A workshop that thins silicon wafers in small lots needs a wafer surface grinder. The operator lays in one 300 mm wafer by hand, its device side protected by tape, and the machine grinds the back to thickness. It will stand in a clean room at 20 to 23 °C. The buyer builds a guarded cell round it, whose interlock must be able to stop the machine.

No lubricant or rust may reach the wafer. The wheel must be dressed, and the wafer's seat rinsed, without taking either off. We expect to build 24 machines a year.

The works supplies 400 V three-phase at 32 A, air at 6 bar (G1/4), vacuum at 200 mbar absolute (G3/8), deionised water at 3 bar and up to 15 l/min (G1/2), and cooling water at 20 °C and 3 bar (flow and return G3/8). It has two G1/2 waste connections, a floor drain under the machine and a 125 mm exhaust duct.

| Target or limit | Value |
|---|---|
| Wafer, before grinding | 300 mm diameter, 0.775 mm thick |
| Thickness after grinding | 0.2 to 0.5 mm |
| Thickness variation across a wafer | at most 3 µm |
| Smallest feed step | 0.2 µm or finer |
| Wheel's cutting speed | at least 35 m/s |
| Power at the wheel | at least 6 kW |
| Wafer's height above the floor at loading | 800 to 1,000 mm |
| Wafer's centre from the machine's front, at loading | at most 650 mm |
| Clear height over the wafer at loading | at least 300 mm |
| Emergency stop (IEC 60204-1, category 1) | all at rest within 6 s |
| Width × depth, doors shut | at most 2.3 × 2.9 m |
| Height, at its tallest | at most 2.7 m |
| Mass, dry | at most 6,000 kg |

---

**What the wafer and the wheel ask**

The cut removes up to 0.575 mm of brittle silicon and may leave 3 µm of variation. Stiffness and alignment therefore matter more than speed of travel.

I choose a 7.5 kW spindle motor with 36 N m. On a 200 mm wheel the cutting force is 36 / 0.1 = 360 N. I assume three times that pressing down, about 1.1 kN.

Vacuum must hold the wafer against the 360 N. The porous seat is 296 mm across: 0.0688 m² × 80 kPa = 5.5 kN. At an assumed friction of 0.2 that resists 1.1 kN.

**Where the wheel meets the wafer**

| Choice | Alternative | Why it loses |
|---|---|---|
| Cup wheel on an upright spindle, over a turning table | Wheel on a level spindle, over a reciprocating table | A 25 mm wide wheel needs 12 tracks side by side on 300 mm, and each border can leave a step |
| Arch over the table's path | Single column behind the table | The table's rear edge runs back to 1,400 mm from the front. A column behind it puts the spindle 830 mm out instead of 350 mm; bending grows with the cube, about 13 times |
| Motor directly on the table's spindle | 1 kW servo geared 10:1 | 32 N m, 96 N m peak, stops the table in about 7.9 s; the limit is 6 s. A larger servo would do, but adds a belt to maintain |
| Two optical gauges | Touching probes | Probes rub on the thinned wafer |

The rim passes through the wafer's centre, so one table turn covers the whole face. A 200 mm rim reaches 200 mm from that centre, and the wafer's radius is 150 mm. At 4,000 rpm it cuts at π × 0.2 × 4,000 / 60 = 41.9 m/s.

For loading, the table stands forward under the raised head. It slides back 108 mm to grind and 425 mm to the rinse pipe.

**A head that hangs 350 mm out**

The grinding force acts at most about 390 mm in front of the arch's rail seats. The cross rails are 293 mm apart in height, so it puts a couple of 1,100 × 390 / 293 = 1.5 kN on them, besides what the head's own weight does. Size 45 rails take the cross slide and size 35 the downfeed.

The downfeed screw has a 5 mm lead, behind a 24:36 belt. A 3.2 N m servo gives 4.8 N m at the screw: 2π × 4.8 / 0.005 = 6.0 kN before losses. A scale of 0.05 µm resolution closes the position loop. Two 63 mm air cylinders with 20 mm rods lift 2 × 2,803 mm² × 0.57 MPa = 3.2 kN of the head's estimated 3.4 kN, so the screw carries little dead weight.

Four 100 × 150 × 24 angular contact bearings hold the spindle near the wheel, in two pairs 94 mm apart. A smaller bearing above the motor is free to float as the shaft warms. Cooling water surrounds the stator. Grinding water comes down the hollow shaft and leaves through six 4 mm jets inside the wheel.

**Getting 3 µm across the wafer**

The table's housing stands on three supports on a 460 mm circle: one fixed post and two 1:50 wedges. A turn of a wedge's M10 × 1 screw lifts 0.02 mm. The lever to the other two supports is 345 mm, so that tilts a 300 mm wafer by 17 µm; a tenth of a turn gives 1.7 µm. The wheel then grinds the chuck flat in place.

One gauge reads the wafer at radius 133 mm and the other the bare chuck at 178 mm. Their difference is the thickness of wafer and tape together, so the tape's own, measured beforehand, must be taken off. Air leaves each gauge's shroud with the beam and keeps spray out.

**Keeping water, grease and iron apart**

The wafer rests on alumina only. A stainless basin falls 1:50 to two drains over a drawer tank. The pump moves 20 l/min against 12 l/min coming in, and a standpipe takes over if it fails. The slide's drive lies under a moving deck and a bellows. Grease is metered at 0.03 cm³ a point and shift, and trays under saddle and ram catch what bleeds out.

**Pieces and processes at 24 a year**

| Pieces | Material | Process and what it asks |
|---|---|---|
| Bed, arch, saddle, ram, table slide, table housing | cast iron GJL-300 | Foam-pattern casting, which needs no permanent pattern; stress-relieved, then machined on raised pads |
| Spindle shaft | stainless 17-4PH | Turned, bored through, hardened, seats ground |
| Cartridge, motor jacket, table spindle, chuck support | stainless 304 | Turned; bearing and motor seats ground |
| Chuck frame, porous plate | alumina | Fired, then ground; simple round shapes |
| Tilt wedges | 42CrMo4 | Milled, sloping face ground |
| Wheel body, pendant's arm and console | aluminium 6061-T6 | Turned; milled |
| Basin, tank, grease trays | stainless 304 | Laser-cut, bent, welded |
| Skirts, housings, doors | steel DC01 | Laser-cut, bent, powder-coated; 2 mm throughout most of them |
| Corner caps, motor cover | PA12 | Printed, since their sloping facets would need tooling or many welds |

Rails, ball screws, bearings, motors, drives, gauges, unions, bellows, valves and the pump are bought.

**Order of assembly**

1. Stand the bed on its feet; fit rails, screw and table slide.
2. Set the wedges and lower the complete table bearing unit on to them.
3. Lower the basin, then fit deck, bellows, table and chuck.
4. Build the arch on a stand with saddle, ram and spindle; crane it on to the bed, dowel and bolt it.
5. Add wheel, head covers, services, drawer and cabinet, then lay most of the cables and hoses.
6. Add and connect housings and pendant, hang the doors, correct the tilt and grind the chuck.

**Check against the brief**

| Target | Verdict |
|---|---|
| 300 mm wafer, down to 0.2 mm | Met: a new wheel touches the bare chuck 78 mm below its rest height, a worn one at 83; travel is 95 |
| Variation 3 µm | To be tested on taped wafers, since the tape's unevenness adds to it |
| Feed step 0.2 µm | To be tested; the scale resolves 0.05 µm |
| 35 m/s, 6 kW | Met: 41.9 m/s, 7.5 kW rated |
| Loading height | Met: 900 mm |
| Reach to wafer's centre | Met: 560 mm from the base's front face, 586 mm from the drawer's knobs |
| Clear height | Met: 78 + 270 − 0.8 = 347 mm, with the head at its upper limit switch |
| Stop within 6 s | To be tested; the table needs an estimated 24 kg m² × 31.4 rad/s / 240 N m = 3.1 s, and the spindle, with an estimated 31 kJ, about 5.2 s at its ratings: 23.3 kJ / 7.5 kW = 3.1 s down to 1,990 rpm, then 2 × 7.7 kJ / 7.5 kW = 2.1 s at 36 N m |
| Width × depth | Met: about 2.00 × 2.61 m with the pendant at its widest swing each way |
| Height | Met: 2,377 mm with the head raised |
| Mass 6,000 kg | To be tested by weighing; estimate 4,900 kg |
| Supplies | Connections met, all as listed. Current to be tested: 15 kW is 21.7 A at unity power factor, and stays below 32 A down to a factor of 0.68 |
| Cell interlock | Met: a socket leads into the stop circuit |
| Dressing and rinsing in place | Met: fixed stone beside the table, three rinse jets |
| No lubricant or rust on the wafer | To be tested |
| Clean room at 20 to 23 °C | To be tested: particles from the running machine and its cabinet fan, against the room's class, which the buyer must still name; and the variation at both temperatures |

**What I accept, and what must still change**

- The front is open, so the machine must not run outside its guarded cell. The wheel needs about 5.2 s to stop, so the cell's guard must stay locked until wheel and table are at rest. That need is missed: the model has no fail-safe standstill signal for the lock, and the machine must have it before release. The safety relay's 6 s delay can't stand in for it, since a wheel whose braking fails runs on. Still to be worked out are how to sense both spindle and table at rest, the safety level that the buyer's cell asks for, and the signal's way out, as the stop circuit fills all four poles of the cell's socket.
- The operator centres the wafer by eye; the flat chuck has no stop.
- Changing the tilt means taking the bellows off and regrinding the chuck.
- The table is 800 mm across, more than the wafer needs, and its inertia lengthens the table's stop. The bearing supplier must still confirm 300 rpm.
- At a fine feed of 0.4 µm/s, removing 0.275 mm takes 688 s. Output depends on how fast a coarse feed the wafer tolerates.
- The trays need regular wiping.
- The cabinet's mounting plate is thin; I estimate about 1 mm of bending under a 100 N push.

design.py (build123d, millimetres) builds the pieces and their assembly, and ends with product, the parts list, where each made piece names the folder of its shop programs. Its other words: bodies: what moves as one, the first standing still; joins: how the copies of a body hold; joints: a tree, each at 0 in the pose drawn; stops: copies that meet at the end of a range; couples: gears, screws, belts and cables; order: each copy with the way it comes from, and how far; show: about six seconds of the product at work; beside: lies by the product; slings: cloth or cord fast to two bodies; yearly: how many are made in a year; spec: the ratings, loads, sizes and flows of such a product; drives: what moves each axis; tools: tool points with their payload; unit: two parts of one bought reducer or screw; harnesses: wires and cables with their ends, holds and runs, cut to length. Part 1 of 10:

FILE: design.py
"""Wafer surface grinder: a vertical spindle on a bridge, over a sliding rotary vacuum table.

Castings and covers that exist once are drawn from the datum of their module (machine, table axis, head axis, pendant post);
all other pieces from their own seat.
"""

import math
from collections import namedtuple
from functools import cache
from itertools import pairwise

from build123d import *


RIGHT, LEFT, BACK, FRONT, UP, DOWN = (1, 0, 0), (-1, 0, 0), (0, 1, 0), (0, -1, 0), (0, 0, 1), (0, 0, -1)
SIDES = (-1, 1)
CUT = Mode.SUBTRACT

# ---------------------------------------------------------------- sizes

X_RANGE, Y_RANGE, Z_RANGE = (-310, 20), (-10, 440), (-95, 275)
DOOR_SWING, DRAWER_PULL, PENDANT_RANGE = 110, 200, (-30, 90)

# Base
SHEET = 2
HALF_W, DEPTH, CORNER = 850, 2150, 60
FLAT_X, SKIRT_X = HALF_W - CORNER, {-1: HALF_W, 1: 880}
BED_LOW, BED_TOP, BED_INSET, BED_DECK, PAD = 80, 410, 20, 35, 8
TROUGH_X, TROUGH_Y, TROUGH_Z, BED_WALL = 200, (330, 1770), 258, 22
BED_CELLS_X = {(228, 590): BED_DECK, (608, 808): BED_WALL + PAD}  # each with the depth of its roof under the pads
BED_CELLS_Y = [(312, 620), (638, 900), (918, 1151), (1169, 1350), (1368, 1770), (1792, 2108)]
BAY_X, BAY_Y, BAY_Z = 653, 290, 105
HAND_WAY_X, HAND_WAY_Z = (-50, 180), 290  # from the bay to the table's union, with the tank out
BAR_D, BAR_Y, BAR_Z, BAR_BOSSES = 70, (470, 1580), 270, (584, 800)  # stub bars lift the bare bed, each in wall and rib
TROUGH_DRAIN, TROUGH_DRAIN_D, PAN_Y, PAN_H = (0, 1710, TROUGH_Z), 40, (1620, 2100), 45
SCREW_PADS, LIMIT_PAD = [(64, (400, 535)), (15, (986, 1110)), (60, (1380, 1560))], (48, 30)
FEET = [(side * x, y) for x, y in ((775, 62), (600, 1160), (775, 1950)) for side in SIDES]
JACKS = [(side * 692, 140) for side in SIDES]
PLINTH_Z, PLINTH_INSET, SKIRT_Z, BAND_Z, SILL_Z, STEP_Z = BED_LOW - SHEET, 4, 132, BED_TOP + SHEET, 520, 642
FOOT_FLANGE, SILL_FLANGE = 60, 35
DRAWER_X, DRAWER_Z, GRIP_X, GRIP_Z, GRIP_EAR = 660, (152, 480), 618, (428, 469), 18
TANK_X, TANK_Y, TANK_Z, WEIR_H, RUNNER_Z, RUNNER_HOLES = 634, 280, (175, 400), 70, 372, (-90, 90)
OVERFLOW, OVERFLOW_D, OVERFLOW_Z, TANK_TRAY_Y, TANK_TRAY_H = (-300, 215), 36, (160, 340), (36, BAY_Y), 40
KNOB_X, KNOB_Z = 726, 374
APRON_X, APRON_Z, APRON_TOP, APRON_LEDGE = 640, 482, {-1: 762, 1: 840}, {-1: 45, 1: 55}

# Basin
BASIN_X, BASIN_Y, BASIN_Z, BASIN_TOE, BASIN_FOLD_Z, BASIN_TOP = 500, 1710, 557, 14, 611, 770
TRIM_SCREW_X, TRIM_SCREW_Z, TRIM_SILL = 280, (568, 748), 579
WELL_X, WELL_Y, WELL_TOP, WELL_LIP = 305, (70, 1310), 690, 332
BELLOWS_X, BELLOWS_Z, DECK_Y, BELLOWS_TAB = 340, (640, 735), (-300, 700), 22
BELLOWS_SCREW_X, BELLOWS_SCREW_Z = (-300, 0, 300), BELLOWS_Z[1] + 13
BEARER_X, BEARER_W, BEARER_Y, BASIN_FALL = 380, 65, (340, 1540), 1 / 50  # the floor falls toward the front
DRAIN_X, DRAIN_Y, DRAIN_D, DRAIN_L = 420, 50, 56, 67  # the drains stay over the tank when that is drawn out
RIM_X, RIM_Y, UPSTAND_Z, TUNNEL_Y = 595, 60, BASIN_TOP + 12, BASIN_Y - 7
HATCH, HATCH_RIM, HATCH_FRAME_T, GASKET_T, GASKET_GAP = (320, 280), 24, 10, 3, 2
LINER_X, LINER_Y, LINER_KNEE, LINER_TOP = 524, 430, 992, 1045

# Housings
INNER_X, HOUSING_Y, FIN_Y = 600, 480, 770
POST_X, POST_Y, POST_FOOT, POST_KNEE, POST_TOP = 690, 430, 946, 1091, {-1: 1180, 1: 1200}
LEFT_KNEE_Y, LEFT_KNEE_Z, RIGHT_FLARE_X = 140, 828, 762
LEFT_SEAM, LEFT_EAVE, LEFT_TOP, LEFT_ROOF_X = 1556, 1740, 1780, 815
CAP_Y, REAR_CAP_Y, REAR_CAP_Z, REAR_POST_Y = (522, 575), 1680, 1663, 2030
RIGHT_X, RIGHT_PANEL_X, RIGHT_ROOF_X, RIGHT_POST_Y = 965, 915, 778, 560
RIGHT_SEAM, RIGHT_EAVE, RIGHT_TOP, RIGHT_ROOF_Y = 1572, 1778, 1825, 510
SHOULDER = [(RIGHT_X, RIGHT_SEAM), (RIGHT_X, 1643), (893, 1800), (RIGHT_ROOF_X, RIGHT_TOP)]
HOOD_X, HOOD_Y, ROOF_Z, VALANCE_Y, VALANCE_Z = 300, 620, 1755, 880, 1638
STACK, STACK_D, STACK_H, STACK_FLANGE = (712, 585), 125, 150, (154, 3)
SEAM_FLANGE, FIN_SCREW_Y = 20, (505, 545, 750)
DOOR_Y, DOOR_Z, DOOR_GAP, DOOR_DEEP, HINGE_OUT, HINGE_Z = (745, 1685), (545, 1550), 2, 20, 6, (640, 1040, 1455)
DOOR_W = DOOR_Y[1] - DOOR_Y[0]
POCKET_Y, POCKET_Z = (620, 910), (945, 1200)
JAMB, JAMB_H, INSERT_L = 30, 1040, 10
ACTUATOR_H = DOOR_DEEP - 2 * SHEET
CONTROL_X, CONTROL_Z, CONTROL_SIZE, CONTROL_PITCH = 852, 1357, (100, 306), 72
CABINET_X, CABINET_Y, CABINET_HINGE_Z = 598, (1720, DEPTH - DOOR_DEEP), (680, 1600)
MULLION_DEEP = 18

# Bridge
LEG_X, BRIDGE_Y, BEAM_Z, BRIDGE_WALL, BRIDGE_FOOT = (602, 785), (920, 1400), (1130, 1735), 22, (80, 40)
LINER_END = {-1: BRIDGE_Y[1] + 10, 1: TUNNEL_Y - 5}
X_RAIL_Z, X_BLOCK_X, X_SCREW_Z, X_DOG_Z = (1195, 1488), (185, 125), 1585, 1345
HOIST_POINTS, HOIST_SEAT = [(side * 450, 1020, ROOF_Z - SHEET) for side in SIDES], 70  # two M24 hoist rings of 4 t, over the centre of gravity, lift the machine with its hood off
LOWER_RAIL_X, DOG, DOWELS, NIPPLE = -150, 25, [(side * 693, 878, BED_TOP) for side in SIDES], (-306, 910)
GUTTER_Y, GUTTER_Z = (864, BRIDGE_Y[0] + 5), (1132, 1147, 1159)  # floor, lip and top
SPLASH_X, SPLASH_Y, SPLASH_Z = 340, 856, 1012
GAUGES, GAUGE_LEAD_Z = [(40, 795), (100, 815)], 1106  # over the wafer and over the chuck
GAUGE_ARM_X, GAUGE_ARM_Y, GAUGE_Z = (-30, 18), (865, 988), (1076, 1100)
SHROUD_D, SHROUD_L, SHROUD_ROOM, SHROUD_JET, SHROUD_PORT = 36, 101, 58, 3, 44
DRESSER_Z, STONE_X, STONE_D, STONE_TOP, STONE_SHANK = 1070, -412, 16, 30, 10
DRESSER_REACH, DRESSER_TIP = STONE_X + INNER_X - 24, 14
DRESSER_SPIGOT, DRESSER_SCREW = 16, 12
RINSE, RINSE_L = (-352, 985), 205
RINSE_JETS, RINSE_JET_D, RINSE_DIP = (38, 50, 62), 2, 10  # heights over the chuck

# Guides and ball screws, catalogue sizes
Guide = namedtuple("Guide", "rail_w rail_h pitch screw seat block_w block_l height holes tap tap_l")
GUIDE_45, GUIDE_35 = Guide(45, 38, 105, 12, 21, 86, 140, 70, 60, 10, 17), Guide(34, 29, 80, 8, 17, 70, 112, 55, 50, 8, 12)
LONG_RAIL, SHORT_RAIL, FEED_RAIL = 1200, 885, 680
SCREW_D, SLIDE_LEAD, FEED_LEAD, SLIDE_SCREW_L, FEED_SCREW_L = 40, 10, 5, 960, 515
NUT_D, NUT_FLANGE, NUT_PCD, NUT_L, NUT_HEIGHT = 63, 93, 78, 80, 55  # DIN 69051
THRUST_D, THRUST_W, THRUST_PCD, CENTRE_HEIGHT = 80, 28, 63, 60
BRACKET_L, BRACKET_W, BRACKET_TOP, BRACKET_WALL, BRACKET_HOLE = 150, 105, 52, 14, 50
Servo = namedtuple("Servo", "flange flange_t pilot pcd screw shaft shaft_l")
SERVO_1KW = Servo(100, 10, 95, 115, 8, 19, 55)
STOP_D, STOP_L, STOP_OFFSET = 20, 48, 58
STOP_BLOCK_L, STOP_BLOCK_WALL, STOP_BLOCK_FOOT, BUFFER_L, BUFFER_Z = 52, 16, 25, 10, 36
LEDGE_W, LEDGE_H, LEDGE_L = 12, 6, 90  # the edge that a rail or a block is laid against
LIMIT_SIZE, LIMIT_GAP, OVERRUN, LEAD_HOLE, NUT_FOOT = (50, 12, 8), 2, 5, (50, 6, 0), 40
CHAIN_R, CHAIN_W, CHAIN_H, CHAIN_END, CHAIN_EYE, CHAIN_PIN = 90, 60, 34, 24, 9, 8
BELT_SLACK, JACK_GAP = 4, 20  # each way in the motor plate's slots; room for the jack screw

# Table
TABLE_Y, TABLE_D, CHUCK_D, CHUCK_Z, CHUCK_T = 560, 800, 640, 900, 26
SUPPORT_Z, SUPPORT_T, TABLE_BASE_D, TABLE_BASE_Z = 846, 50, 680, 785
WAFER_D, WAFER_T, POROUS_D, POROUS_T, GRID_PITCH = 300, 0.775, 296, 10, 80
Y_RAIL_X, Y_BLOCK_Y, Y_SCREW_X = 250, 180, -120
SLIDE_Z, SLIDE_T = BED_TOP + GUIDE_45.height, 60
TILT_PCD, TILT_H, TILT_FLANGE = 460, 60, 30
TILT_TOP, TILT_HOLE, BALL_R, BALL_CENTRE, BALL_SET_H, DISC_PAIR_H = 120, 20.25, 27, 18.6, 12, 5.7
WEDGE_W, WEDGE_Y, WEDGE_SLOPE, WEDGE_TRAVEL, WEDGE_SLOT = 56, (-48, 34), 1 / 50, 8, 21
SLIDE_FRONT, TILT_SCREW_Z, TILT_HEX, TILT_THREAD_L, TILT_PLATE_T = -302, 20, 17, 41, 10
TABLE_HOUSING_Z, TABLE_BEARING_Z, TABLE_SPINDLE_Z = SLIDE_Z + SLIDE_T + TILT_H, 720, 548
TORQUE_D, TORQUE_BORE, TORQUE_Z, TORQUE_OUTLET = 260, 190, (606, 706), (0, 122, -26)  # the table's motor and its cable
TORQUE_ROTOR_BORE, TORQUE_ROTOR_Z, BOND_GAP = 120, (621, 691), 0.1
TABLE_COVER_D, TABLE_COVER_T, TABLE_RING_D, TABLE_RING_Z, TABLE_READER_X = 298, 4, 130, (572, 584), 78
TABLE_BEARING_D, TABLE_FLANGE_D, VACUUM_BORE, VACUUM_STEP, COLLAR_D, COLLAR_H = 380, 290, 12, 135, 480, 40
TABLE_SEAT_D = TABLE_BEARING_D + 0.05  # H7
HOSE_HANGER, HANGER_DROP = (112, 282), 90

# Head: x and y count from the spindle's axis
HEAD_X, HEAD_Y = -20, 570
WHEEL_Z, RIM_D, SEGMENTS, WHEEL_D, MOUNT_Z, MOUNT_D = 978, 200, 24, 220, 1015, 272
WEAR, NOZZLE_D, JETS, JET_D, JET_Z, JET_DIP = 5, 60, 6, 4, -15, 12  # the segments' free height; the nozzle's jets
NOSE_Z, CAP_Z, CARTRIDGE_Z, NOSE_D, CARTRIDGE_D = 1073, 1093, 1114, 260, 200
SPINDLE_BEARING_Z, SPACER_L = (1120, 1144, 1262, 1286), 94
RAM_Z, RAM_BACK, LUG_Z = (1190, 1575), (120, 150), (1110, 1135)
ROD_GUARD_X, ROD_GUARD_Y, ROD_GUARD_Z, ROD_GUARD_GROOVE = (-238, -172, -140), (82, 96), (1225, 1268), (-199, -189)
JACKET_TOP, SHIELD_D, SHIELD_TOP, SHAFT_TOP = 1860, 232, 1935, 1960
STATOR_Z, ROTOR_Z, TAIL_BEARING_Z, ENCODER_Z, UNION_L = 1600, 1630, 1866, 1938, 100
JACKET_D, JACKET_SPIGOT, STATOR_D, STATOR_L, ROTOR_L, ROTOR_BORES = 212, 170, 180, 240, 180, (70, 69.6)
SLEEVE_Z, SLEEVE_FOOT_D, WEEP_Z, WEEP_D, SEAL_OFFSET = (-12, 249), 175, (1, 236), 3, 7  # two O-rings at each end of the sleeve, with a drained groove between
SHRINK = 0.06  # of the stator in its jacket and the rotor on its shaft
MOUNT_BORE, FLUTE_W, SHIELD_SCREWS = 10, 20, (212, 12, 12, 15)
LEAD_WAY, LEAD_WAY_D = (-60, 22), 14.5  # for the stator's leads
AIR_FITTING_L = 16
TAIL_D, FLINGER_T, GUTTER_D, GUTTER_DEEP, GUTTER_DRAIN = 58, 2, (68, 84), 10, 5
UNION_PILOT, LEAK_ANGLE, LEAK_Z, LEAK_R = (18, 5), 110, 28, 137
LOWER_COVER = [(-160, 80), (-160, -85), (-100, -145), (100, -145), (160, -85), (160, 80)]
UPPER_COVER = [(-160, 80), (-160, -85), (-100, -145), (72, -145), (128, -72), (128, 80)]
COVER_Z, COVER_STEP, COVER_SEAM, COVER_TOP = 1186, 1534, 1556, 1852
TOP_COVER_HALF, TOP_COVER_Z = 80, (1912, 2102)
SADDLE_Y, SADDLE_Z, SADDLE_X, TOWER_X, SADDLE_SHOULDER = (205, 280), (1130, 1823), 232, 170, 1508
Z_RAIL_X, Z_BLOCK_Z, Z_BLOCK_GRIP, Z_SEAT_X, Z_NUT_Z, CHANNEL = 125, (1283, 1474), 20, 88, 1398, (70, 50)
FEED_MOTOR, FEED_TEETH, FEED_BELT_PITCH, FEED_PULLEY_Z = (227, 225), (36, 24), 5, 1846
BALANCE, BALANCE_Z, BALANCE_D = (203, 131), 1445, 68
WING_X, WING_Y, WING_KNEE, WING_END_Z = 500, 245, 320, 1428
CONDUIT, CONDUIT_D, GLAND_L, JUNCTION_Z = (-200, 46), 44, 72, (1540, 1685)
WATER, WATER_POST_Z, VALVE_Z, WATER_IN_Z, POST_BOSS, POST_BORE, POST_BORE_L = (270, -10), (1440, 1710), 1405, 1346, (56, 35), 32, 52
FLOW_SWITCH, COCK_SEAT = (295, 25, 1327.5), 32
COOLANT_HOSE, VALVE_TAIL_D, VALVE_TAIL_L, TAIL_FITTING_L, POST_WELL = 8, 14, 145, 22, 15
PROBE_Z, PROBE_D, PROBE_SOCKET_D, PROBE_SOCKET_Y = 1377.5, 4, 8, (4.5, 24.5)  # y from the water elbow's axis
INLET_X, INLET_Z, RISER_X, RISER_Z = (122, 158), (1306, 1376), 139, (1450, 1630)
PIPE_D, PIPE_R, WATER_BORE, JACKET_PORT, OUTLET_Z = 10, 25, 8, 42, 1808
ELBOW_D, ELBOW_R, SOCKET, ELBOW_REACH, UNION_PORT = 16, 26, 14, 32, (22, 76)
PURGE_R, PURGE_Z, PURGE_BORE, PURGE_JET = 109, 1285, 8, 5
CAP_D, CAP_PURGE_R, SHIM_T, NIP = 208, 94, 3, 0.04  # the gap under the cartridge before the cap's screws are tightened
NOSE_SKIRT, NOSE_SKIRT_H, MOUNT_MOAT, FLING_HOLES, FLING_D = (144, 160), 16, (142, 226), 8, 6
PORT_SEAT_D, PORT_SEAT_H = 13, 1.55  # for an O-ring 9 x 2
SCALE_X, SCALE_Z, SCALE_L, READER_Z = 79, 1528, 470, (25, NUT_L)
OIL_TRAY_X, OIL_TRAY_Y, RAM_TRAY_Y, OIL_TRAY_H = 166, (160, 265), (132, 158), 14

# Pendant
PENDANT_POST, PENDANT_TURN, ARM_Z, COLLAR_TOP = (780, -75), -48, (550, 807), 893
DESK_SIZE, DESK_TILT, SCREEN_SIZE, SCREEN_TILT, PENDANT_MIDDLE = (400, 234, 44), 20, (412, 340, 36), 12, 112
ARM_CABLE, ARM_BORE, ARM_PLATE = (728, 0, 592), 60, 12
SWIVEL_PLAN, SWIVEL_BORE, SWIVEL_PIN_R = [(-66, -56), (114, -56), (114, 56), (-66, 56)], 44, 43
BUTTON_HOLE, BUTTON_PITCH, BUTTON_ROWS = 30.5, 98, (165, 66)

# Cable ways and services
TRAY_X, TRAY_Y, TRAY_Z, ENTRY_Z, GLAND_PLATE_T = 600, (BRIDGE_Y[1], 1680), 1142, 1160, 4
LADDER_X, LADDER_Z, RUNG_Z, TRAY_TIE_X, MOUNT_H = 690, (545, 1050), (1020, 800, 580), 570, 6
LANES = {"y motor": 1625, "table": 1595, "head": 1560, "x motor": 1530, "pendant": 1495, "services": 1465, "controls": 1435}  # y in the tray and on the ladder
HEAD_LANE_Z, JUNCTION_ENTRY, PURGE_WAY = 1662, (-160, 60, 1612), (-188, 36)
MIST_BOX, MIST_Z, SPIGOT_L, DUCT_LAP = 80, (830, 990), 80, 40
MIST_FALL, MIST_LIP = 5, 14
DIP_PIPE, DIP_H, DIP_REACH, BAFFLE_Y = (150, TANK_Y - SHEET - ELBOW_D / 2, 195), 237, 70, 150
BOARD_SIZE, BOARD_T, PILLAR_H = (360, 100), 1.6, 12

# Screws: pitch, clearance hole, head across, key
METRIC = {4: (0.7, 4.5, 7, 3), 5: (0.8, 5.5, 8.5, 4), 6: (1, 6.6, 10, 5), 8: (1.25, 9, 13, 6), 10: (1.5, 11, 16, 8), 12: (1.75, 13.5, 18, 10), 20: (2.5, 22, 30, 17)}
BUTTON_HEAD = {4: (7.6, 2.2, 2.5), 5: (9.5, 2.75, 3), 6: (10.5, 3.3, 4)}
WASHER = {8: (8.4, 16, 1.6)}
STANDARDS = {"Cap": "ISO4762", "Button": "ISO7380", "Stainless cap": "ISO4762", "Stainless button": "ISO7380"}

# Further threads: diameter and pitch
G18, G14, G38, G12 = (9.73, 0.907), (13.16, 1.337), (16.66, 1.337), (20.96, 1.814)  # ISO 228
M6, M10, M12, M16, M20, M24 = (6, 1), (10, 1.5), (12, 1.75), (16, 2), (20, 2.5), (24, 3)
FINE_10, FINE_12, FINE_16, FINE_20, FINE_24, FINE_30, FINE_36, FINE_40 = (10, 1), (12, 0.75), (16, 1.5), (20, 1.5), (24, 1.5), (30, 1), (36, 1.5), (40, 1.5)
GLAND_PITCHES = dict.fromkeys((16, 20, 25, 32), 1.5)  # EN 60423


# ---------------------------------------------------------------- places

def frame(origin, x, z):
    return Plane(origin, x_dir=x, z_dir=z).location


def polar(r, angle):
    return r * math.cos(math.radians(angle)), r * math.sin(math.radians(angle))


def circle(pcd, count, z=0, start=0):
    return [(*polar(pcd / 2, start + 360 * k / count), z) for k in range(count)]


def grid(xs, ys, zs):
    xs, ys, zs = (v if isinstance(v, (tuple, list)) else [v] for v in (xs, ys, zs))
    return [(x, y, z) for x in xs for y in ys for z in zs]


def about(middle, half):
    return middle - half, middle + half


def both(half):
    return about(0, half)


def rail_holes(guide, length):
    count = length // guide.pitch + 1
    return [((k - (count - 1) / 2) * guide.pitch, 0, guide.seat) for k in range(count)]


def block_holes(guide, grip=0):
    return grid(both(guide.holes / 2), both(guide.holes / 2), guide.height + grip)


def on_head(z, x=0, y=0):
    return Pos(HEAD_X + x, HEAD_Y + y, z)


def on_table(z, x=0, y=0):
    return Pos(x, TABLE_Y + y, z)


def floor_z(y):
    """The underside of the basin's floor."""
    return BASIN_Z + (y - BASIN_TOE) * BASIN_FALL


def on_floor(x, y, up=0):
    return Pos(x, y, floor_z(y)) * Rot(math.degrees(math.atan(BASIN_FALL)), 0, 0) * Pos(0, 0, up)


MACHINE, HEAD, TABLE, WELL = Location(), on_head(0), on_table(0), Pos(0, sum(WELL_Y) / 2, 0)

Y_RAILS = [frame((x, 895, BED_TOP), BACK, UP) for x in both(Y_RAIL_X)]
Y_BLOCKS = [frame((x, TABLE_Y + side * Y_BLOCK_Y, BED_TOP), (0, -side, 0), UP) for x in both(Y_RAIL_X) for side in SIDES]
X_LOWER_RAIL, X_UPPER_RAIL = (frame((x, BRIDGE_Y[0], z), RIGHT, FRONT) for x, z in zip((LOWER_RAIL_X, 0), X_RAIL_Z))
X_BLOCKS = [frame((HEAD_X + side * half, BRIDGE_Y[0], z), (-side, 0, 0), FRONT) for half, z in zip(X_BLOCK_X, X_RAIL_Z) for side in SIDES]
Z_RAILS = [HEAD * frame((x, SADDLE_Y[0], 1471), UP, FRONT) for x in both(Z_RAIL_X)]
Z_BLOCKS = [HEAD * frame((x, SADDLE_Y[0], z), way, FRONT) for x in both(Z_RAIL_X) for z, way in zip(Z_BLOCK_Z, (UP, DOWN))]

# A ball screw's frame lies at its thrust shoulder: z toward the motor, y toward what it moves
Y_SCREW = frame((Y_SCREW_X, 1400, SLIDE_Z - NUT_HEIGHT), LEFT, BACK)
X_SCREW = frame((320, HEAD_Y + SADDLE_Y[1] + NUT_HEIGHT, X_SCREW_Z), UP, RIGHT)
Z_SCREW = HEAD * frame((0, RAM_BACK[1] + NUT_HEIGHT, SADDLE_Z[1] - THRUST_W), LEFT, UP)
SLIDE_SCREWS, ALL_SCREWS = [Y_SCREW, X_SCREW], [Y_SCREW, X_SCREW, Z_SCREW]
Y_NUT, X_NUT, Z_NUT = Y_SCREW * Pos(0, 0, -880), X_SCREW * Pos(0, 0, -600), Z_SCREW * Pos(0, 0, Z_NUT_Z - Z_SCREW.position.Z)
Y_TAIL, X_TAIL = TAILS = [screw * Pos(0, 0, -SLIDE_SCREW_L - 16) for screw in SLIDE_SCREWS]
Y_MOTOR, X_MOTOR = SLIDE_MOTORS = [screw * Pos(0, 0, BRACKET_L) * Rot(0, 180, turn) for screw, turn in zip(SLIDE_SCREWS, (-90, 90))]
Z_MOTOR = on_head(SADDLE_Z[1] - 12, *FEED_MOTOR) * Rot(0, 0, -90)
Y_STOPS = [Y_NUT * frame((STOP_OFFSET, -CENTRE_HEIGHT, z + side * BUFFER_L), (0, 0, side), BACK) for z, side in zip((Y_RANGE[0], Y_RANGE[1] + NUT_L), SIDES)]
X_STOPS = [frame((HEAD_X + x + side * (DOG + BUFFER_L), BRIDGE_Y[0], X_DOG_Z), (side, 0, 0), FRONT) for x, side in zip(X_RANGE, SIDES)]
Z_STOPS = [Z_NUT * frame((STOP_OFFSET, -CHANNEL[1], z), RIGHT, BACK) for z in (Z_RANGE[0] - STOP_D / 2, Z_RANGE[1] + NUT_L + STOP_D / 2)]

# Limit switches sense the nut housings and the saddle's dog just before the stops. A worn-out wheel meets the bare chuck at -83, and the switch trips at -90
Y_LIMITS, Z_LIMITS = ([nut * frame((15, -NUT_FOOT - LIMIT_GAP - LIMIT_SIZE[2], z), LEFT, BACK) for z in (low + OVERRUN, high + NUT_L - OVERRUN)]
                      for nut, (low, high) in ((Y_NUT, Y_RANGE), (Z_NUT, Z_RANGE)))
X_LIMITS = [frame((HEAD_X + x + side * (DOG - OVERRUN), BRIDGE_Y[0], X_DOG_Z), UP, FRONT) for x, side in zip(X_RANGE, SIDES)]
SCALE = HEAD * frame((SCALE_X, SADDLE_Y[0], SCALE_Z), UP, FRONT)

# Clean-room grease, 0.03 cm3 a point and shift, so that nothing runs over the wafer: one distributor on each slide serves its four blocks and its nut
OIL_PORTS = {guide: frame((guide.block_l / 2, 0, guide.height - 14), BACK, RIGHT) for guide in (GUIDE_45, GUIDE_35)}
NUT_OIL_PORT = frame((*polar(NUT_FLANGE / 2, 157.5), -7), DOWN, (*polar(1, 157.5), 0))
OIL_ELBOWS = [*[place * OIL_PORTS[guide] * Rot(0, 0, turn) for guide, blocks, outlets in (
    (GUIDE_45, Y_BLOCKS, (180, 0, 0, 180)), (GUIDE_45, X_BLOCKS, (0, 180, 180, 0)), (GUIDE_35, Z_BLOCKS, (180, 0, 0, 180))) for place, turn in zip(blocks, outlets)],
              *[nut * NUT_OIL_PORT for nut in (Y_NUT, X_NUT, Z_NUT)]]
OIL_INLETS, OIL_OUTLETS = grid(both(58), 0, 8), grid([18 * k for k in range(-2, 3)], 33, 8)
DISTRIBUTORS = [TABLE * frame((80, -52, SLIDE_Z), RIGHT, DOWN), HEAD * frame((0, SADDLE_Y[1], 1295), RIGHT, BACK), HEAD * frame((0, RAM_BACK[1], 1270), LEFT, BACK)]

# A chain's frame lies on its lower run, with x toward the bend and z toward the moving run; its ends count back from the bend
Chain = namedtuple("Chain", "place fixed moving")
Y_CHAIN = Chain(frame((150, 758, SLIDE_Z - 2 * CHAIN_R - CHAIN_H / 2), FRONT, UP), 255, 30)
X_CHAIN = Chain(frame((125, 1076, ROOF_Z + 2 * SHEET + CHAIN_W / 2), RIGHT, FRONT), 165, 45)
CHAIN_ENDS = [end for chain in (Y_CHAIN, X_CHAIN) for end in (chain.place * Pos(-chain.fixed - CHAIN_END / 2, 0, -CHAIN_H / 2),
                                                               chain.place * frame((-chain.moving - CHAIN_END / 2, 0, 2 * CHAIN_R + CHAIN_H / 2), RIGHT, DOWN))]

# The jack screw's frame lies on the feed motor plate's edge
BELT_JACK = HEAD * frame((82, 232, SADDLE_Z[1] - 6), BACK, LEFT)

# Hatches: in the basin's floor over the slide's servo, and in the wall between that and the left door
HATCHES = {"floor": on_floor(-60, 1540, SHEET + HATCH_FRAME_T) * Rot(0, 0, 90), "wall": frame((-LEG_X[0], 1560, 955), UP, LEFT)}

TILT_POINTS = circle(TILT_PCD, 3, 0, 30)
TILT_POSTS = [on_table(SLIDE_Z + SLIDE_T, x, y) for x, y, _ in TILT_POINTS]
WEDGE_ANGLE = math.degrees(math.atan(WEDGE_SLOPE))
TILT_SCREWS = [TABLE * frame((x, SLIDE_FRONT, SLIDE_Z + SLIDE_T + TILT_SCREW_Z), LEFT, BACK) for x, _, _ in TILT_POINTS[1:]]
TILT_SCREW_L = [round(y - SLIDE_FRONT - 20) for _, y, _ in TILT_POINTS[1:]]
TABLE_UNION, SPINDLE_UNION = on_table(TABLE_SPINDLE_Z) * Rot(180, 0, 0), on_head(SHAFT_TOP)
BALANCERS = [on_head(BALANCE_Z, x, BALANCE[1]) for x in both(BALANCE[0])]
JACK_SEATS, ROD_SEATS = [Pos(x, y, BED_LOW) for x, y in JACKS], [on_head(LUG_Z[0], x, BALANCE[1]) for x in both(BALANCE[0])]
PORT_SEALS = [on_head(RAM_Z[0] + 0.8, -PURGE_R), on_head(CARTRIDGE_Z - 0.8, -CAP_PURGE_R)]
VALVE, VALVE_PLUG = on_head(VALVE_Z, *WATER), on_head(VALVE_Z + 2, *WATER)
TAIL_FITTING = VALVE * Pos(0, 0, COCK_SEAT + VALVE_TAIL_L)
RISER_FOOT, INLET_PORT = (RISER_X, WATER[1], INLET_Z[1]), (INLET_X[1], WATER[1], WATER_IN_Z)
RISER_HEAD = polar(JACKET_D / 2 + ELBOW_REACH, JACKET_PORT)
UNION_MOUTH = frame((0, *UNION_PORT), DOWN, BACK)
LEAK_OUTLET = Pos(-152, 108, LUG_Z[1])  # through the ram's left lug
LEAK_PORT = Rot(0, 0, LEAK_ANGLE) * frame((UNION_PORT[0] + 10, 0, LEAK_Z), DOWN, RIGHT)
VACUUM_ELBOW, LAMP = TABLE_UNION * UNION_MOUTH * Rot(0, 0, 180), Pos(-552, 510, 1112)
JACKET_IN, JACKET_OUT = (HEAD * Rot(0, 0, JACKET_PORT) * frame((JACKET_D / 2, 0, z), DOWN, RIGHT) for z in (RISER_Z[1], OUTLET_Z))
PURGE_VALVE, CYLINDER_PORT = HEAD * frame((-INLET_X[1], 0, PURGE_Z), UP, LEFT), frame((0, BALANCE_D / 2, 18), UP, BACK)
SHROUDS = [Pos(x, y, GAUGE_Z[0]) for x, y in GAUGES]
AIR_ELBOWS = [*[place * CYLINDER_PORT for place in BALANCERS], PURGE_VALVE * Pos(0, 0, 42), *[place * frame((-SHROUD_D / 2, 0, -SHROUD_PORT), BACK, LEFT) for place in SHROUDS]]
POST_GLAND = HEAD * Plane((WATER[0] + 46, WATER[1] - 10, 1672), z_dir=(46, -10, 20)).location
SUPPLY_GLAND = frame((556, 800, 1500), RIGHT, (0, -1, -1))
VALVE_BOX_GLANDS = [frame((x, -66.5, 1493), RIGHT, (0, -70, 43)) for x in (-224, -180)]
BEARERS = [Pos(x, 0, 0) for x in (BEARER_X, -BEARER_X - BEARER_W)]
SPOUTS = [*[on_floor(x, DRAIN_Y, -DRAIN_L) for x in both(DRAIN_X)], Pos(*OVERFLOW, BAY_Z - DRAIN_L)]  # of the basin, and of the tank's tray

# A door's frame lies on its hinge line: y along the leaf, x into the machine
SIDE_DOORS = [Pos(-HALF_W - HINGE_OUT, DOOR_Y[0], 0), Pos(RIGHT_X + HINGE_OUT, DOOR_Y[1], 0) * Rot(0, 0, 180)]
CABINET_DOOR_W = CABINET_X - 25
CABINET_DOORS = [frame((-CABINET_DOOR_W, DEPTH + HINGE_OUT, 0), FRONT, UP), frame((CABINET_DOOR_W, DEPTH + HINGE_OUT, SILL_Z + ROOF_Z), FRONT, DOWN)]
HINGES = [door * Pos(0, 0, z) for door in SIDE_DOORS for z in HINGE_Z] + [CABINET_DOORS[0] * Pos(0, 0, z) for z in CABINET_HINGE_Z]
LEFT_HINGES = [CABINET_DOORS[1] * frame((0, 0, SILL_Z + ROOF_Z - z), RIGHT, DOWN) for z in CABINET_HINGE_Z]
JAMBS = [door * Pos(HINGE_OUT + SHEET + JAMB / 2, y, SILL_Z + 5) for door in SIDE_DOORS for y in (-20, DOOR_W + 20)]
CATCHES = [door * frame((HINGE_OUT + SHEET + JAMB, DOOR_W + 20, 1300), BACK, RIGHT) for door in SIDE_DOORS]
ACTUATORS = [catch * Pos(-40, 0, -JAMB) for catch in CATCHES]
DRAWER_LATCHES = [frame((x, 0, KNOB_Z), RIGHT, FRONT) for x in both(KNOB_X)]
CABINET_LATCHES = [door * frame((HINGE_OUT, CABINET_DOOR_W - 70, (SILL_Z + ROOF_Z) / 2), BACK, LEFT) for door in CABINET_DOORS]
LATCHES = DRAWER_LATCHES + CABINET_LATCHES
VENTS = [door * frame((HINGE_OUT, CABINET_DOOR_W / 2, 720), BACK, LEFT) for door in CABINET_DOORS]
RUNNERS = [frame((side * BAY_X, 160, RUNNER_Z), BACK, (-side, 0, 0)) for side in SIDES]
CORNER_PANELS = [Pos(x, 0, 0) for x in both(KNOB_X)]
CONTROL_PLATE = frame((CONTROL_X, HOUSING_Y, CONTROL_Z), RIGHT, FRONT)
CONTROLS = [CONTROL_PLATE * Pos(0, (1.5 - k) * CONTROL_PITCH, 3) for k in range(4)]

POST = Pos(*PENDANT_POST, 0)
PENDANT = POST * Rot(0, 0, PENDANT_TURN)
DESK = PENDANT * Pos(PENDANT_MIDDLE + 6, -150, 980) * Rot(DESK_TILT, 0, 0)
SCREEN = PENDANT * Pos(PENDANT_MIDDLE - 6, 60, 1097) * Rot(90 - SCREEN_TILT, 0, 0)
DESK_POINTS = [((k - 1.5) * BUTTON_PITCH, y, 0) for y in BUTTON_ROWS for k in range(4)]
DESK_BUTTONS = [DESK * Pos(at) for at in DESK_POINTS]
PUSH_BUTTONS, STOP_BUTTONS = CONTROLS[:3] + DESK_BUTTONS[:3] + DESK_BUTTONS[4:7], DESK_BUTTONS[3::4]

# The plates in the cabinet and behind the right door. A unit on them has a width, height and depth, and ports; a hose's port goes by its diameter
PANEL, SERVICE = frame((0, CABINET_Y[0] + 22, 1135), LEFT, BACK), frame((LEG_X[1] + 20, 1160, 1025), BACK, RIGHT)
PANEL_POSTS, PANEL_RIM = grid(both(515), both(540), 0) + grid(both(220), (-168, 90), 0), 18  # at the corners, and each side of the cable slots
SERVICE_POSTS, STANDOFF_L = grid(both(200), both(395), 0), 17
TOP, BOTTOM, FACE = BACK, FRONT, UP
Port = namedtuple("Port", "by at out ways pitch", defaults=(0, 0))
Unit = namedtuple("Unit", "name places size ports")
DRIVE_Y, DRIVE_H, DRIVE_DEEP, LOGIC_Y, DIN_RAIL_Y, DIN_RAIL_L, DIN_RAIL_SCREWS = 255, 250, 200, -100, -320, 980, (-412, 37, 412)
DUCT, DUCT_L, RISER_L, SLOT_PITCH, POWER_DEEP, CONTROL_DEEP = 60, 960, 560, 25, 25, 48
DUCTS, RISER_DUCT = [PANEL * Pos(-50, y) for y in (470, -215, -425)], PANEL * Pos(-515, 127.5) * Rot(0, 0, 90)


def drive_unit(name, xs, wide, **more):
    return Unit(name, [PANEL * Pos(x, DRIVE_Y) for x in xs], (wide, DRIVE_H, DRIVE_DEEP), {
        "mains": Port("ferrule", (0, DRIVE_H / 2, POWER_DEEP), TOP, 4, 10), "control": Port("ferrule", (0, DRIVE_H / 2, CONTROL_DEEP), TOP, 3, 5),
        "motor": Port("ferrule", (0, -DRIVE_H / 2, 110), BOTTOM, 8, 6), "bus in": Port("RJ45", (-12, -50, DRIVE_DEEP), FACE), "bus out": Port("RJ45", (12, -50, DRIVE_DEEP), FACE),
        **more})


def rail_unit(name, xs, size, ways, pitch, **control):
    """Power terminals above and below; control: the ways of further terminals in front of them."""
    sides = {"top": (size[1] / 2, TOP), "bottom": (-size[1] / 2, BOTTOM)}
    return Unit(name, [PANEL * Pos(x, DIN_RAIL_Y) for x in xs], size, {
        **{side: Port("ferrule", (0, y, POWER_DEEP), out, ways, pitch) for side, (y, out) in sides.items()},
        **{f"{side} control": Port("ferrule", (0, sides[side][0], CONTROL_DEEP), sides[side][1], count, 5) for side, count in control.items()}})


CHOPPER, FEEDBACK = Port("ferrule", (SLOT_PITCH, DRIVE_H / 2, CONTROL_DEEP), TOP, 2, 8), Port("D-sub 9", (0, -DRIVE_H / 2, 150), BOTTOM)
FEED_DRIVE, TABLE_DRIVE = drive_unit("Feed drive", (-450, -75, 0), 60), drive_unit("Table drive", [-350], 105, encoder=FEEDBACK, chopper=CHOPPER)  # y, x and z
INVERTER = drive_unit("Inverter", [-200], 150, encoder=FEEDBACK, chopper=CHOPPER)
RESISTOR = Unit("Braking resistor", [PANEL * Pos(x, DRIVE_Y, SHEET) for x in (175, 325)], (60, 240, 60), {  # spindle and table
    "leads": Port("ferrule", (-30, 95, CONTROL_DEEP), LEFT, 2, 8), "thermostat": Port("ferrule", (-30, 95, POWER_DEEP), LEFT, 2, 5)})
HEAT_SHIELD_X, HEAT_SHIELD_Y, HEAT_SHIELD_DEEP = 50, 148, 95
CONTROLLER = Unit("Controller", [PANEL * Pos(-110, LOGIC_Y)], (200, 110, 70), {
    "bus": Port("RJ45", (-80, 30, 70), FACE), "display": Port("RJ45", (-50, 30, 70), FACE), "scale": Port("M12 8", (-10, 30, 70), FACE),
    "wafer gauge": Port("M8 4", (60, 30, 70), FACE), "chuck gauge": Port("M8 4", (84, 30, 70), FACE),
    "board": Port("IDC 34", (100, -13, 55), RIGHT), "supply": Port("ferrule", (60, -55, POWER_DEEP), BOTTOM, 2, 5)})
TERMINALS, EARTH_TERMINALS = rail_unit("Terminal row", (450, -450), (54, 56, 48), 4, 12), rail_unit("Earth terminals", [375], (54, 56, 48), 4, 12)  # mains and pump
MAIN_SWITCH = rail_unit("Main switch", [75], (64, 110, 95), 3, 18)
BREAKER = rail_unit("Breaker", (-150, -225), (54, 85, 75), 3, 18)  # spindle and servos
SMALL_BREAKER = rail_unit("Small breaker", (150, -300), (45, 85, 75), 3, 14)  # power supply and pump
CONTACTOR = rail_unit("Contactor", (0, -75, -375), (45, 85, 95), 3, 14, top=2, bottom=4)  # two in series for all drives, and one for the pump
POWER_SUPPLY = rail_unit("Power supply", [225], (63, 115, 115), 4, 8, top=4)
SAFETY_RELAY = rail_unit("Safety relay", [300], (45, 100, 115), 4, 8, top=8, bottom=8)
BOARD = PANEL * Pos(205, LOGIC_Y, PILLAR_H)
BOARD_HOLES = grid((-174, -58, 58, 174), both(BOARD_SIZE[1] / 2 - 6), 0)
SWITCH_HANDLE = MAIN_SWITCH.places[0] * Pos(0, 0, DEPTH - PANEL.position.Y)

FILTER = Unit("Water filter", [SERVICE * Pos(-160, -210)], (110, 320, 120), {"in": Port(12, (55, 132, 90), RIGHT), "out": Port(12, (0, 160, 30), TOP)})
AIR_UNIT = Unit("Air unit", [SERVICE * Pos(-20, -150)], (60, 200, 70), {"in": Port(8, (30, 72, 40), RIGHT), "out": Port(8, (0, 100, 30), TOP)})
SEPARATOR = Unit("Water separator", [SERVICE * Pos(135, -180)], (100, 260, 110), {
    "out": Port(10, (50, 102, 55), RIGHT), "in": Port(10, (0, 130, 30), TOP), "drain": Port(12, (0, -120, 60), BOTTOM)})
WATER_VALVES = Unit("Water valves", [SERVICE * Pos(-160, 200)], (100, 80, 70), {
    "in": Port(12, (0, -40, 30), BOTTOM), "head": Port(10, (-25, 40, 30), TOP), "rinse": Port(10, (25, 40, 55), TOP), "flush": Port(6, (25, 0, 70), FACE),
    "plug": Port("M12 5", (35, -40, 16), BOTTOM)})
AIR_VALVES = Unit("Air valves", [SERVICE * Pos(-20, 200)], (140, 80, 70), {
    "in": Port(8, (0, -40, 30), BOTTOM), "blow-off": Port(6, (50, -40, 30), BOTTOM), "plug": Port("M12 5", (-45, -40, 16), BOTTOM),
    **{name: Port(6, (x, 40, 30), TOP) for name, x in (("purge", -40), ("left cylinder", 10), ("right cylinder", 40))},
    **{name: Port(6, (x, 40, 55), TOP) for name, x in (("wafer gauge", 10), ("chuck gauge", 40))}})
VACUUM_VALVE = Unit("Vacuum valve", [SERVICE * Pos(135, 95)], (70, 70, 70), {
    "vacuum": Port(10, (0, -35, 30), BOTTOM), "chuck": Port(10, (35, 10, 50), RIGHT), "air": Port(6, (-35, 0, 30), LEFT), "water": Port(6, (-15, 15, 70), FACE),
    "plug": Port("lead", (-24, -35, 14), BOTTOM)})
LUBRICATOR = Unit("Lubricator", [SERVICE * Pos(135, 285)], (110, 200, 120), {
    "ram": Port(4, (-30, 100, 60), TOP), "saddle": Port(4, (55, 85, 40), RIGHT), "slide": Port(4, (55, 60, 80), RIGHT), "plug": Port("M8 3", (55, 60, 16), RIGHT)})
PUMP = Unit("Pump", [Pos(700, 1830, BED_TOP) * Rot(0, 0, 180)], (160, 130, 10), {
    "in": Port(16, (0, -170, 95), FRONT), "out": Port(12, (0, -130, 170), UP), "motor": Port("ferrule", (0, 58, 185), UP, 4, 5)})
PANEL_UNITS = [FEED_DRIVE, TABLE_DRIVE, INVERTER, RESISTOR, CONTROLLER]
SERVICE_UNITS = [FILTER, AIR_UNIT, SEPARATOR, WATER_VALVES, AIR_VALVES, VACUUM_VALVE, LUBRICATOR]
RAIL_UNITS = [TERMINALS, EARTH_TERMINALS, MAIN_SWITCH, BREAKER, SMALL_BREAKER, CONTACTOR, POWER_SUPPLY, SAFETY_RELAY]
CABINET_FEET = [Pos(x, 1900, BED_TOP) for x in both(480)]
LEVEL_SENSOR, HEAD_TERMINALS = Pos(-560, BAY_Y + 25, BED_TOP - PAD), on_head(JUNCTION_ENTRY[2], -218, 89)
BULKHEADS = [frame((x, DEPTH, z), LEFT, BACK) for z, xs in (
    (700, (700, 790, 850, 910)),  # waste water out, fresh water in, air, vacuum
    (1500, (850, 910)),  # from and to the chiller
    (560, (910,)),  # the separator's drain
) for x in xs]
HOSE_UNION = Pos(DIP_PIPE) * frame((DIP_REACH, 0, DIP_H), UP, RIGHT)
MIST_SPIGOTS = [Pos(*STACK, z) for z in (MIST_Z[1], RIGHT_TOP - SHEET - SPIGOT_L)]
MIST_FLOOR = Pos(LEG_X[0], STACK[1], MIST_Z[0] + 2 * SHEET) * Rot(0, -MIST_FALL, 0)

# Glands and grommets, each with the bundle that it closes on
Bush = namedtuple("Bush", "kind bore place")
ENTRIES = {"y motor": (450, 12), "table motor": (350, 17), "earth": (290, 5), "spindle": (200, 17), "display": (160, 5), "scale": (120, 5), "x motor": (75, 12), "gauges": (38, 12),
           "z motor": (0, 12), "pendant": (-50, 9), "controls": (-100, 12), "services": (-150, 12), "head": (-200, 9), "y limits": (-240, 9), "z limits": (-280, 9),
           "x limits": (-320, 9), "left side": (-360, 9)}
BUSHES = {
    **{name: Bush("Cable gland", bore, frame((x, CABINET_Y[0] - GLAND_PLATE_T, ENTRY_Z), RIGHT, FRONT)) for name, (x, bore) in ENTRIES.items()},
    "pump": Bush("Cable gland", 9, DUCTS[1] * frame((50 - CABINET_X, 0, 30), UP, LEFT)),
    "wet room": Bush("Cable gland", 12, frame((70, 1000, BEAM_Z[0]), RIGHT, DOWN)),
    "gauge air": Bush("Cable gland", 12, frame((45, 1080, BEAM_Z[0]), RIGHT, DOWN)),
    "rear band": Bush("Cable gland", 20, frame((-410, DEPTH, 455), LEFT, BACK)),
    "cabinet floor": Bush("Cable gland", 20, Pos(-410, 1790, SILL_Z + SHEET)),
    "stator leads": Bush("Cable gland", 9, on_head(SHIELD_TOP, *LEAD_WAY)),
    "leak hose": Bush("Grommet", 10, on_head(COVER_TOP, *polar(LEAK_R, LEAK_ANGLE))),
    "wheel water": Bush("Grommet", 10, on_head(COVER_TOP, 0, 135)),
    "lamp": Bush("Grommet", 4, frame((-LEG_X[0], LAMP.position.Y, LAMP.position.Z), UP, LEFT)),
    "bridge face": Bush("Grommet", 10, frame((-160, BRIDGE_Y[0] + 5, 1410), RIGHT, FRONT)),
    "valve box": Bush("Grommet", 10, on_head(1528, *PURGE_WAY)),
    "roof": Bush("Grommet", 19, Pos(0, BRIDGE_Y[1] + 18, ROOF_Z)),
    "junction box": Bush("Grommet", 19, HEAD * Pos(SHEET, 0, 0) * frame(JUNCTION_ENTRY, UP, RIGHT)),
}
CELL_SOCKET = Pos(-500, 1790, ROOF_Z)
EARTH_STUDS = [Pos(-375, 1850, SILL_Z + SHEET), *[frame((side * (CABINET_X - SHEET), 2045, 1000), DOWN, (-side, 0, 0)) for side in SIDES],
               *[frame((x, DEPTH - SHEET, 1000), DOWN, FRONT) for x in both(480)]]
EARTH_BOLT = frame((290, BRIDGE_Y[1], 1260), DOWN, BACK)


# ---------------------------------------------------------------- screwed joints and tie mounts

Fixing = namedtuple("Fixing", "head d length places body")


def fixing(head, d, length, frames, points, out, body):
    frames = frames if isinstance(frames, list) else [frames]
    return Fixing(head, d, length, [place * Plane(at, z_dir=out).location for place in frames for at in points], body)


def caps(d, length, frames, points, out=UP, body="frame"):
    """Socket cap screws: points lie under the heads, which look toward out."""
    return fixing("Cap", d, length, frames, points, out, body)


def buttons(d, length, frames, points, out=UP, body="frame"):
    return fixing("Button", d, length, frames, points, out, body)


def mounts(place, points, out, along, body="frame"):
    """Screw-in saddles for cable ties; the bundle lies along them."""
    return Fixing("Tie mount", 5, 8, [place * frame(at, along, out) for at in points], body)


def bases(place, points, out, along, body="frame"):
    """Their self-adhesive kind, for light cables behind the covers."""
    return mounts(place, points, out, along, body)._replace(head="Tie base")


def turns(place, count, start=0):
    return [place * Rot(0, 0, start + 360 * k / count) for k in range(count)]


NUT_HOLES = [(*polar(NUT_PCD / 2, angle), -14) for angle in (-45, 0, 45, 135, 180, 225)]
NUT_HOUSING_HOLES = grid(both(48), NUT_HEIGHT + 25, (18, 62))
BRACKET_HOLES, TAIL_HOLES = grid(both(42), 25 - CENTRE_HEIGHT, (66, 110)), grid(both(49), 25 - CENTRE_HEIGHT, 8)
LIMIT_HOLES, DISTRIBUTOR_HOLES, CHAIN_END_HOLES = grid(both(18), 0, 4), grid(both(27), 0, 16), grid(0, both(21), 28)
STOP_BLOCK_HOLES = grid((25, 42), 0, STOP_BLOCK_FOOT)
HATCH_HOLES = [at for at in grid(*[(0, *both((size - HATCH_RIM) / 2)) for size in HATCH], GASKET_GAP + SHEET) if any(at[:2])]
SILL_SCREW_Y, SILL_SCREW_X = (600, 1250, 1900), HALF_W - 22

FIXINGS = {
    # table slide
    "y rails": caps(12, 40, Y_RAILS, rail_holes(GUIDE_45, LONG_RAIL)),
    "y bracket": caps(10, 40, Y_SCREW, BRACKET_HOLES, BACK),
    "y tail": caps(10, 40, Y_TAIL, TAIL_HOLES, BACK),
    "y thrust": caps(6, 40, Y_SCREW, circle(THRUST_PCD, 6, THRUST_W)),
    "y motor": caps(8, 25, Y_MOTOR, circle(SERVO_1KW.pcd, 4, -SERVO_1KW.flange_t, 45), DOWN),

    "y stops": caps(10, 40, Y_STOPS, STOP_BLOCK_HOLES),
    "y limits": buttons(4, 12, Y_LIMITS, LIMIT_HOLES),
    "y chain": caps(5, 40, CHAIN_ENDS[0], CHAIN_END_HOLES),
    "y chain on slide": caps(5, 40, CHAIN_ENDS[1], CHAIN_END_HOLES, UP, "slide"),
    "y distributor": caps(5, 25, DISTRIBUTORS[0], DISTRIBUTOR_HOLES, UP, "slide"),
    "y nut": caps(8, 30, Y_NUT, NUT_HOLES, DOWN, "slide"),
    "y nut housing": caps(10, 40, Y_NUT, NUT_HOUSING_HOLES, BACK, "slide"),
    "y blocks": caps(GUIDE_45.tap, 40, Y_BLOCKS, block_holes(GUIDE_45, 26), UP, "slide"),
    "table stay": caps(5, 12, TABLE_UNION, grid(68, both(10), TABLE_SPINDLE_Z - SLIDE_Z + SHEET), UP, "slide"),
    "table union": caps(5, 12, TABLE_UNION, grid(0, both(14), UNION_L + SHEET), UP, "slide"),
    "table motor cover": caps(5, 12, on_table(TABLE_HOUSING_Z), circle(282, 3, -TABLE_COVER_T, 30), DOWN, "slide"),
    "table encoder head": caps(4, 25, on_table(TABLE_HOUSING_Z - TABLE_COVER_T), grid(TABLE_READER_X, both(12), -20), DOWN, "slide"),
    "hose hanger": buttons(5, 10, on_table(SLIDE_Z, *HOSE_HANGER), grid(17, both(7), -SHEET), DOWN, "slide"),
    "table bearing": caps(12, 45, on_table(TABLE_BEARING_Z), circle(340, 16, 27), UP, "slide"),
    "tilt plates": caps(8, 25, TILT_SCREWS, grid(both(14), -42, -TILT_PLATE_T), DOWN, "slide"),
    "deck": buttons(6, 12, on_table(BELLOWS_Z[1]), circle(412, 4), UP, "slide"),
    "bellows on deck": buttons(5, 10, TABLE, grid(BELLOWS_SCREW_X, DECK_Y[0] - SHEET, BELLOWS_SCREW_Z), FRONT, "slide"),
    "bellows on coaming": buttons(5, 10, MACHINE, grid(BELLOWS_SCREW_X, WELL_Y[0] + SHEET, BELLOWS_SCREW_Z), BACK),
    # table
    "table spindle": caps(12, 40, on_table(TABLE_BASE_Z), circle(250, 16, -13), UP, "table"),
    "table encoder ring": caps(5, 20, on_table(TABLE_RING_Z[0]), circle(90, 3), DOWN, "table"),
    "table skirt": caps(6, 20, on_table(TABLE_BASE_Z), circle(524, 3, -6), DOWN, "table"),
    "table base": caps(12, 60, on_table(TABLE_BASE_Z), circle(160, 6, 42), UP, "table"),
    "chuck support": caps(10, 30, on_table(SUPPORT_Z), circle(580, 6, 16, 20), UP, "table"),
    "clamp ring": caps(6, 20, on_table(CHUCK_Z), circle(680, 12, -15, 15), UP, "table"),
    # basin
    "bearers": caps(8, 16, BEARERS, grid(45, (380, 1500), BED_TOP + 3)),
    "liners": buttons(5, 10, MACHINE, grid(both(LINER_X + 30), (470, 1380), BASIN_TOP + SHEET)),
    "left liner plate": buttons(4, 8, MACHINE, grid(-547, LINER_Y - 3, (988, 1024)), FRONT),
    "right liner plate": buttons(4, 8, MACHINE, [(548, LINER_Y - 3, 1002), (572, LINER_Y - 3, 1030)], FRONT),
    "stone tray": buttons(4, 8, MACHINE, grid(SHEET - LINER_X, (525, 555), 806), RIGHT),
    **{f"{name} hatch": buttons(4, 8, place, HATCH_HOLES) for name, place in HATCHES.items()},
    # bridge and cross slide
    "bridge": caps(20, 70, MACHINE, grid((-742, -645, 645, 742), about(1160, 282), BED_TOP + BRIDGE_FOOT[1])),
    "left inner wall": buttons(6, 12, MACHINE, grid(-INNER_X, (1060, 1340), (490, 1090)), RIGHT),
    "right inner wall": buttons(6, 12, MACHINE, grid(INNER_X, (1060, 1340), (490, 1090)), LEFT),
    "x lower rail": caps(12, 40, X_LOWER_RAIL, rail_holes(GUIDE_45, SHORT_RAIL)),
    "x upper rail": caps(12, 40, X_UPPER_RAIL, rail_holes(GUIDE_45, LONG_RAIL)),
    "x bracket": caps(10, 40, X_SCREW, BRACKET_HOLES, BACK),
    "x tail": caps(10, 40, X_TAIL, TAIL_HOLES, BACK),
    "x thrust": caps(6, 40, X_SCREW, circle(THRUST_PCD, 6, THRUST_W)),
    "x motor": caps(8, 25, X_MOTOR, circle(SERVO_1KW.pcd, 4, -SERVO_1KW.flange_t, 45), DOWN),
    "x stops": caps(10, 40, X_STOPS, STOP_BLOCK_HOLES),
    "splash hangers": caps(6, 30, MACHINE, grid(both(SPLASH_X - 15), (945, 975), BEAM_Z[0] - 18), DOWN),
    "splash plate": buttons(6, 12, MACHINE, grid(both(SPLASH_X - 15), SPLASH_Y, (1028, 1112)), FRONT),
    "gauge bracket": caps(8, 40, MACHINE, grid(sum(GAUGE_ARM_X) / 2, (945, 975), BEAM_Z[0] - 28), DOWN),
    "tunnel wall": buttons(6, 12, MACHINE, grid((-450, 0, 450), 1385, BEAM_Z[0] - SHEET), DOWN),
    "dresser base": caps(8, 40, MACHINE, grid(-INNER_X + 24, (935, 975), DRESSER_Z), RIGHT),
        "dresser arm": caps(6, 20, MACHINE, [(24 - DRESSER_SCREW - INNER_X, HEAD_Y, DRESSER_Z + 20)]),
    "supply block": caps(8, 40, MACHINE, grid(about(SUPPLY_GLAND.position.X, 17), BRIDGE_Y[0] - 20, 1416), FRONT),
    "lamp housing": buttons(4, 8, MACHINE, grid(-LEG_X[0], 516, (1060, 1164)), LEFT),
    "lamp": buttons(4, 8, MACHINE, grid(-550, 510, (1068, 1156)), RIGHT),
    "x limits": buttons(4, 12, X_LIMITS, LIMIT_HOLES),
    "oil gutter": buttons(5, 10, MACHINE, grid([LOWER_RAIL_X + 400 * k for k in (-1, 0, 1)], GUTTER_Y[1] - SHEET, GUTTER_Z[2] - 6.5), FRONT),
    "chain tray": caps(6, 16, MACHINE, grid(-55, (950, 1030), ROOF_Z + SHEET)),
    "x chain": caps(5, 40, CHAIN_ENDS[2], CHAIN_END_HOLES),
    "x chain on arm": caps(5, 40, CHAIN_ENDS[3], CHAIN_END_HOLES, UP, "saddle"),
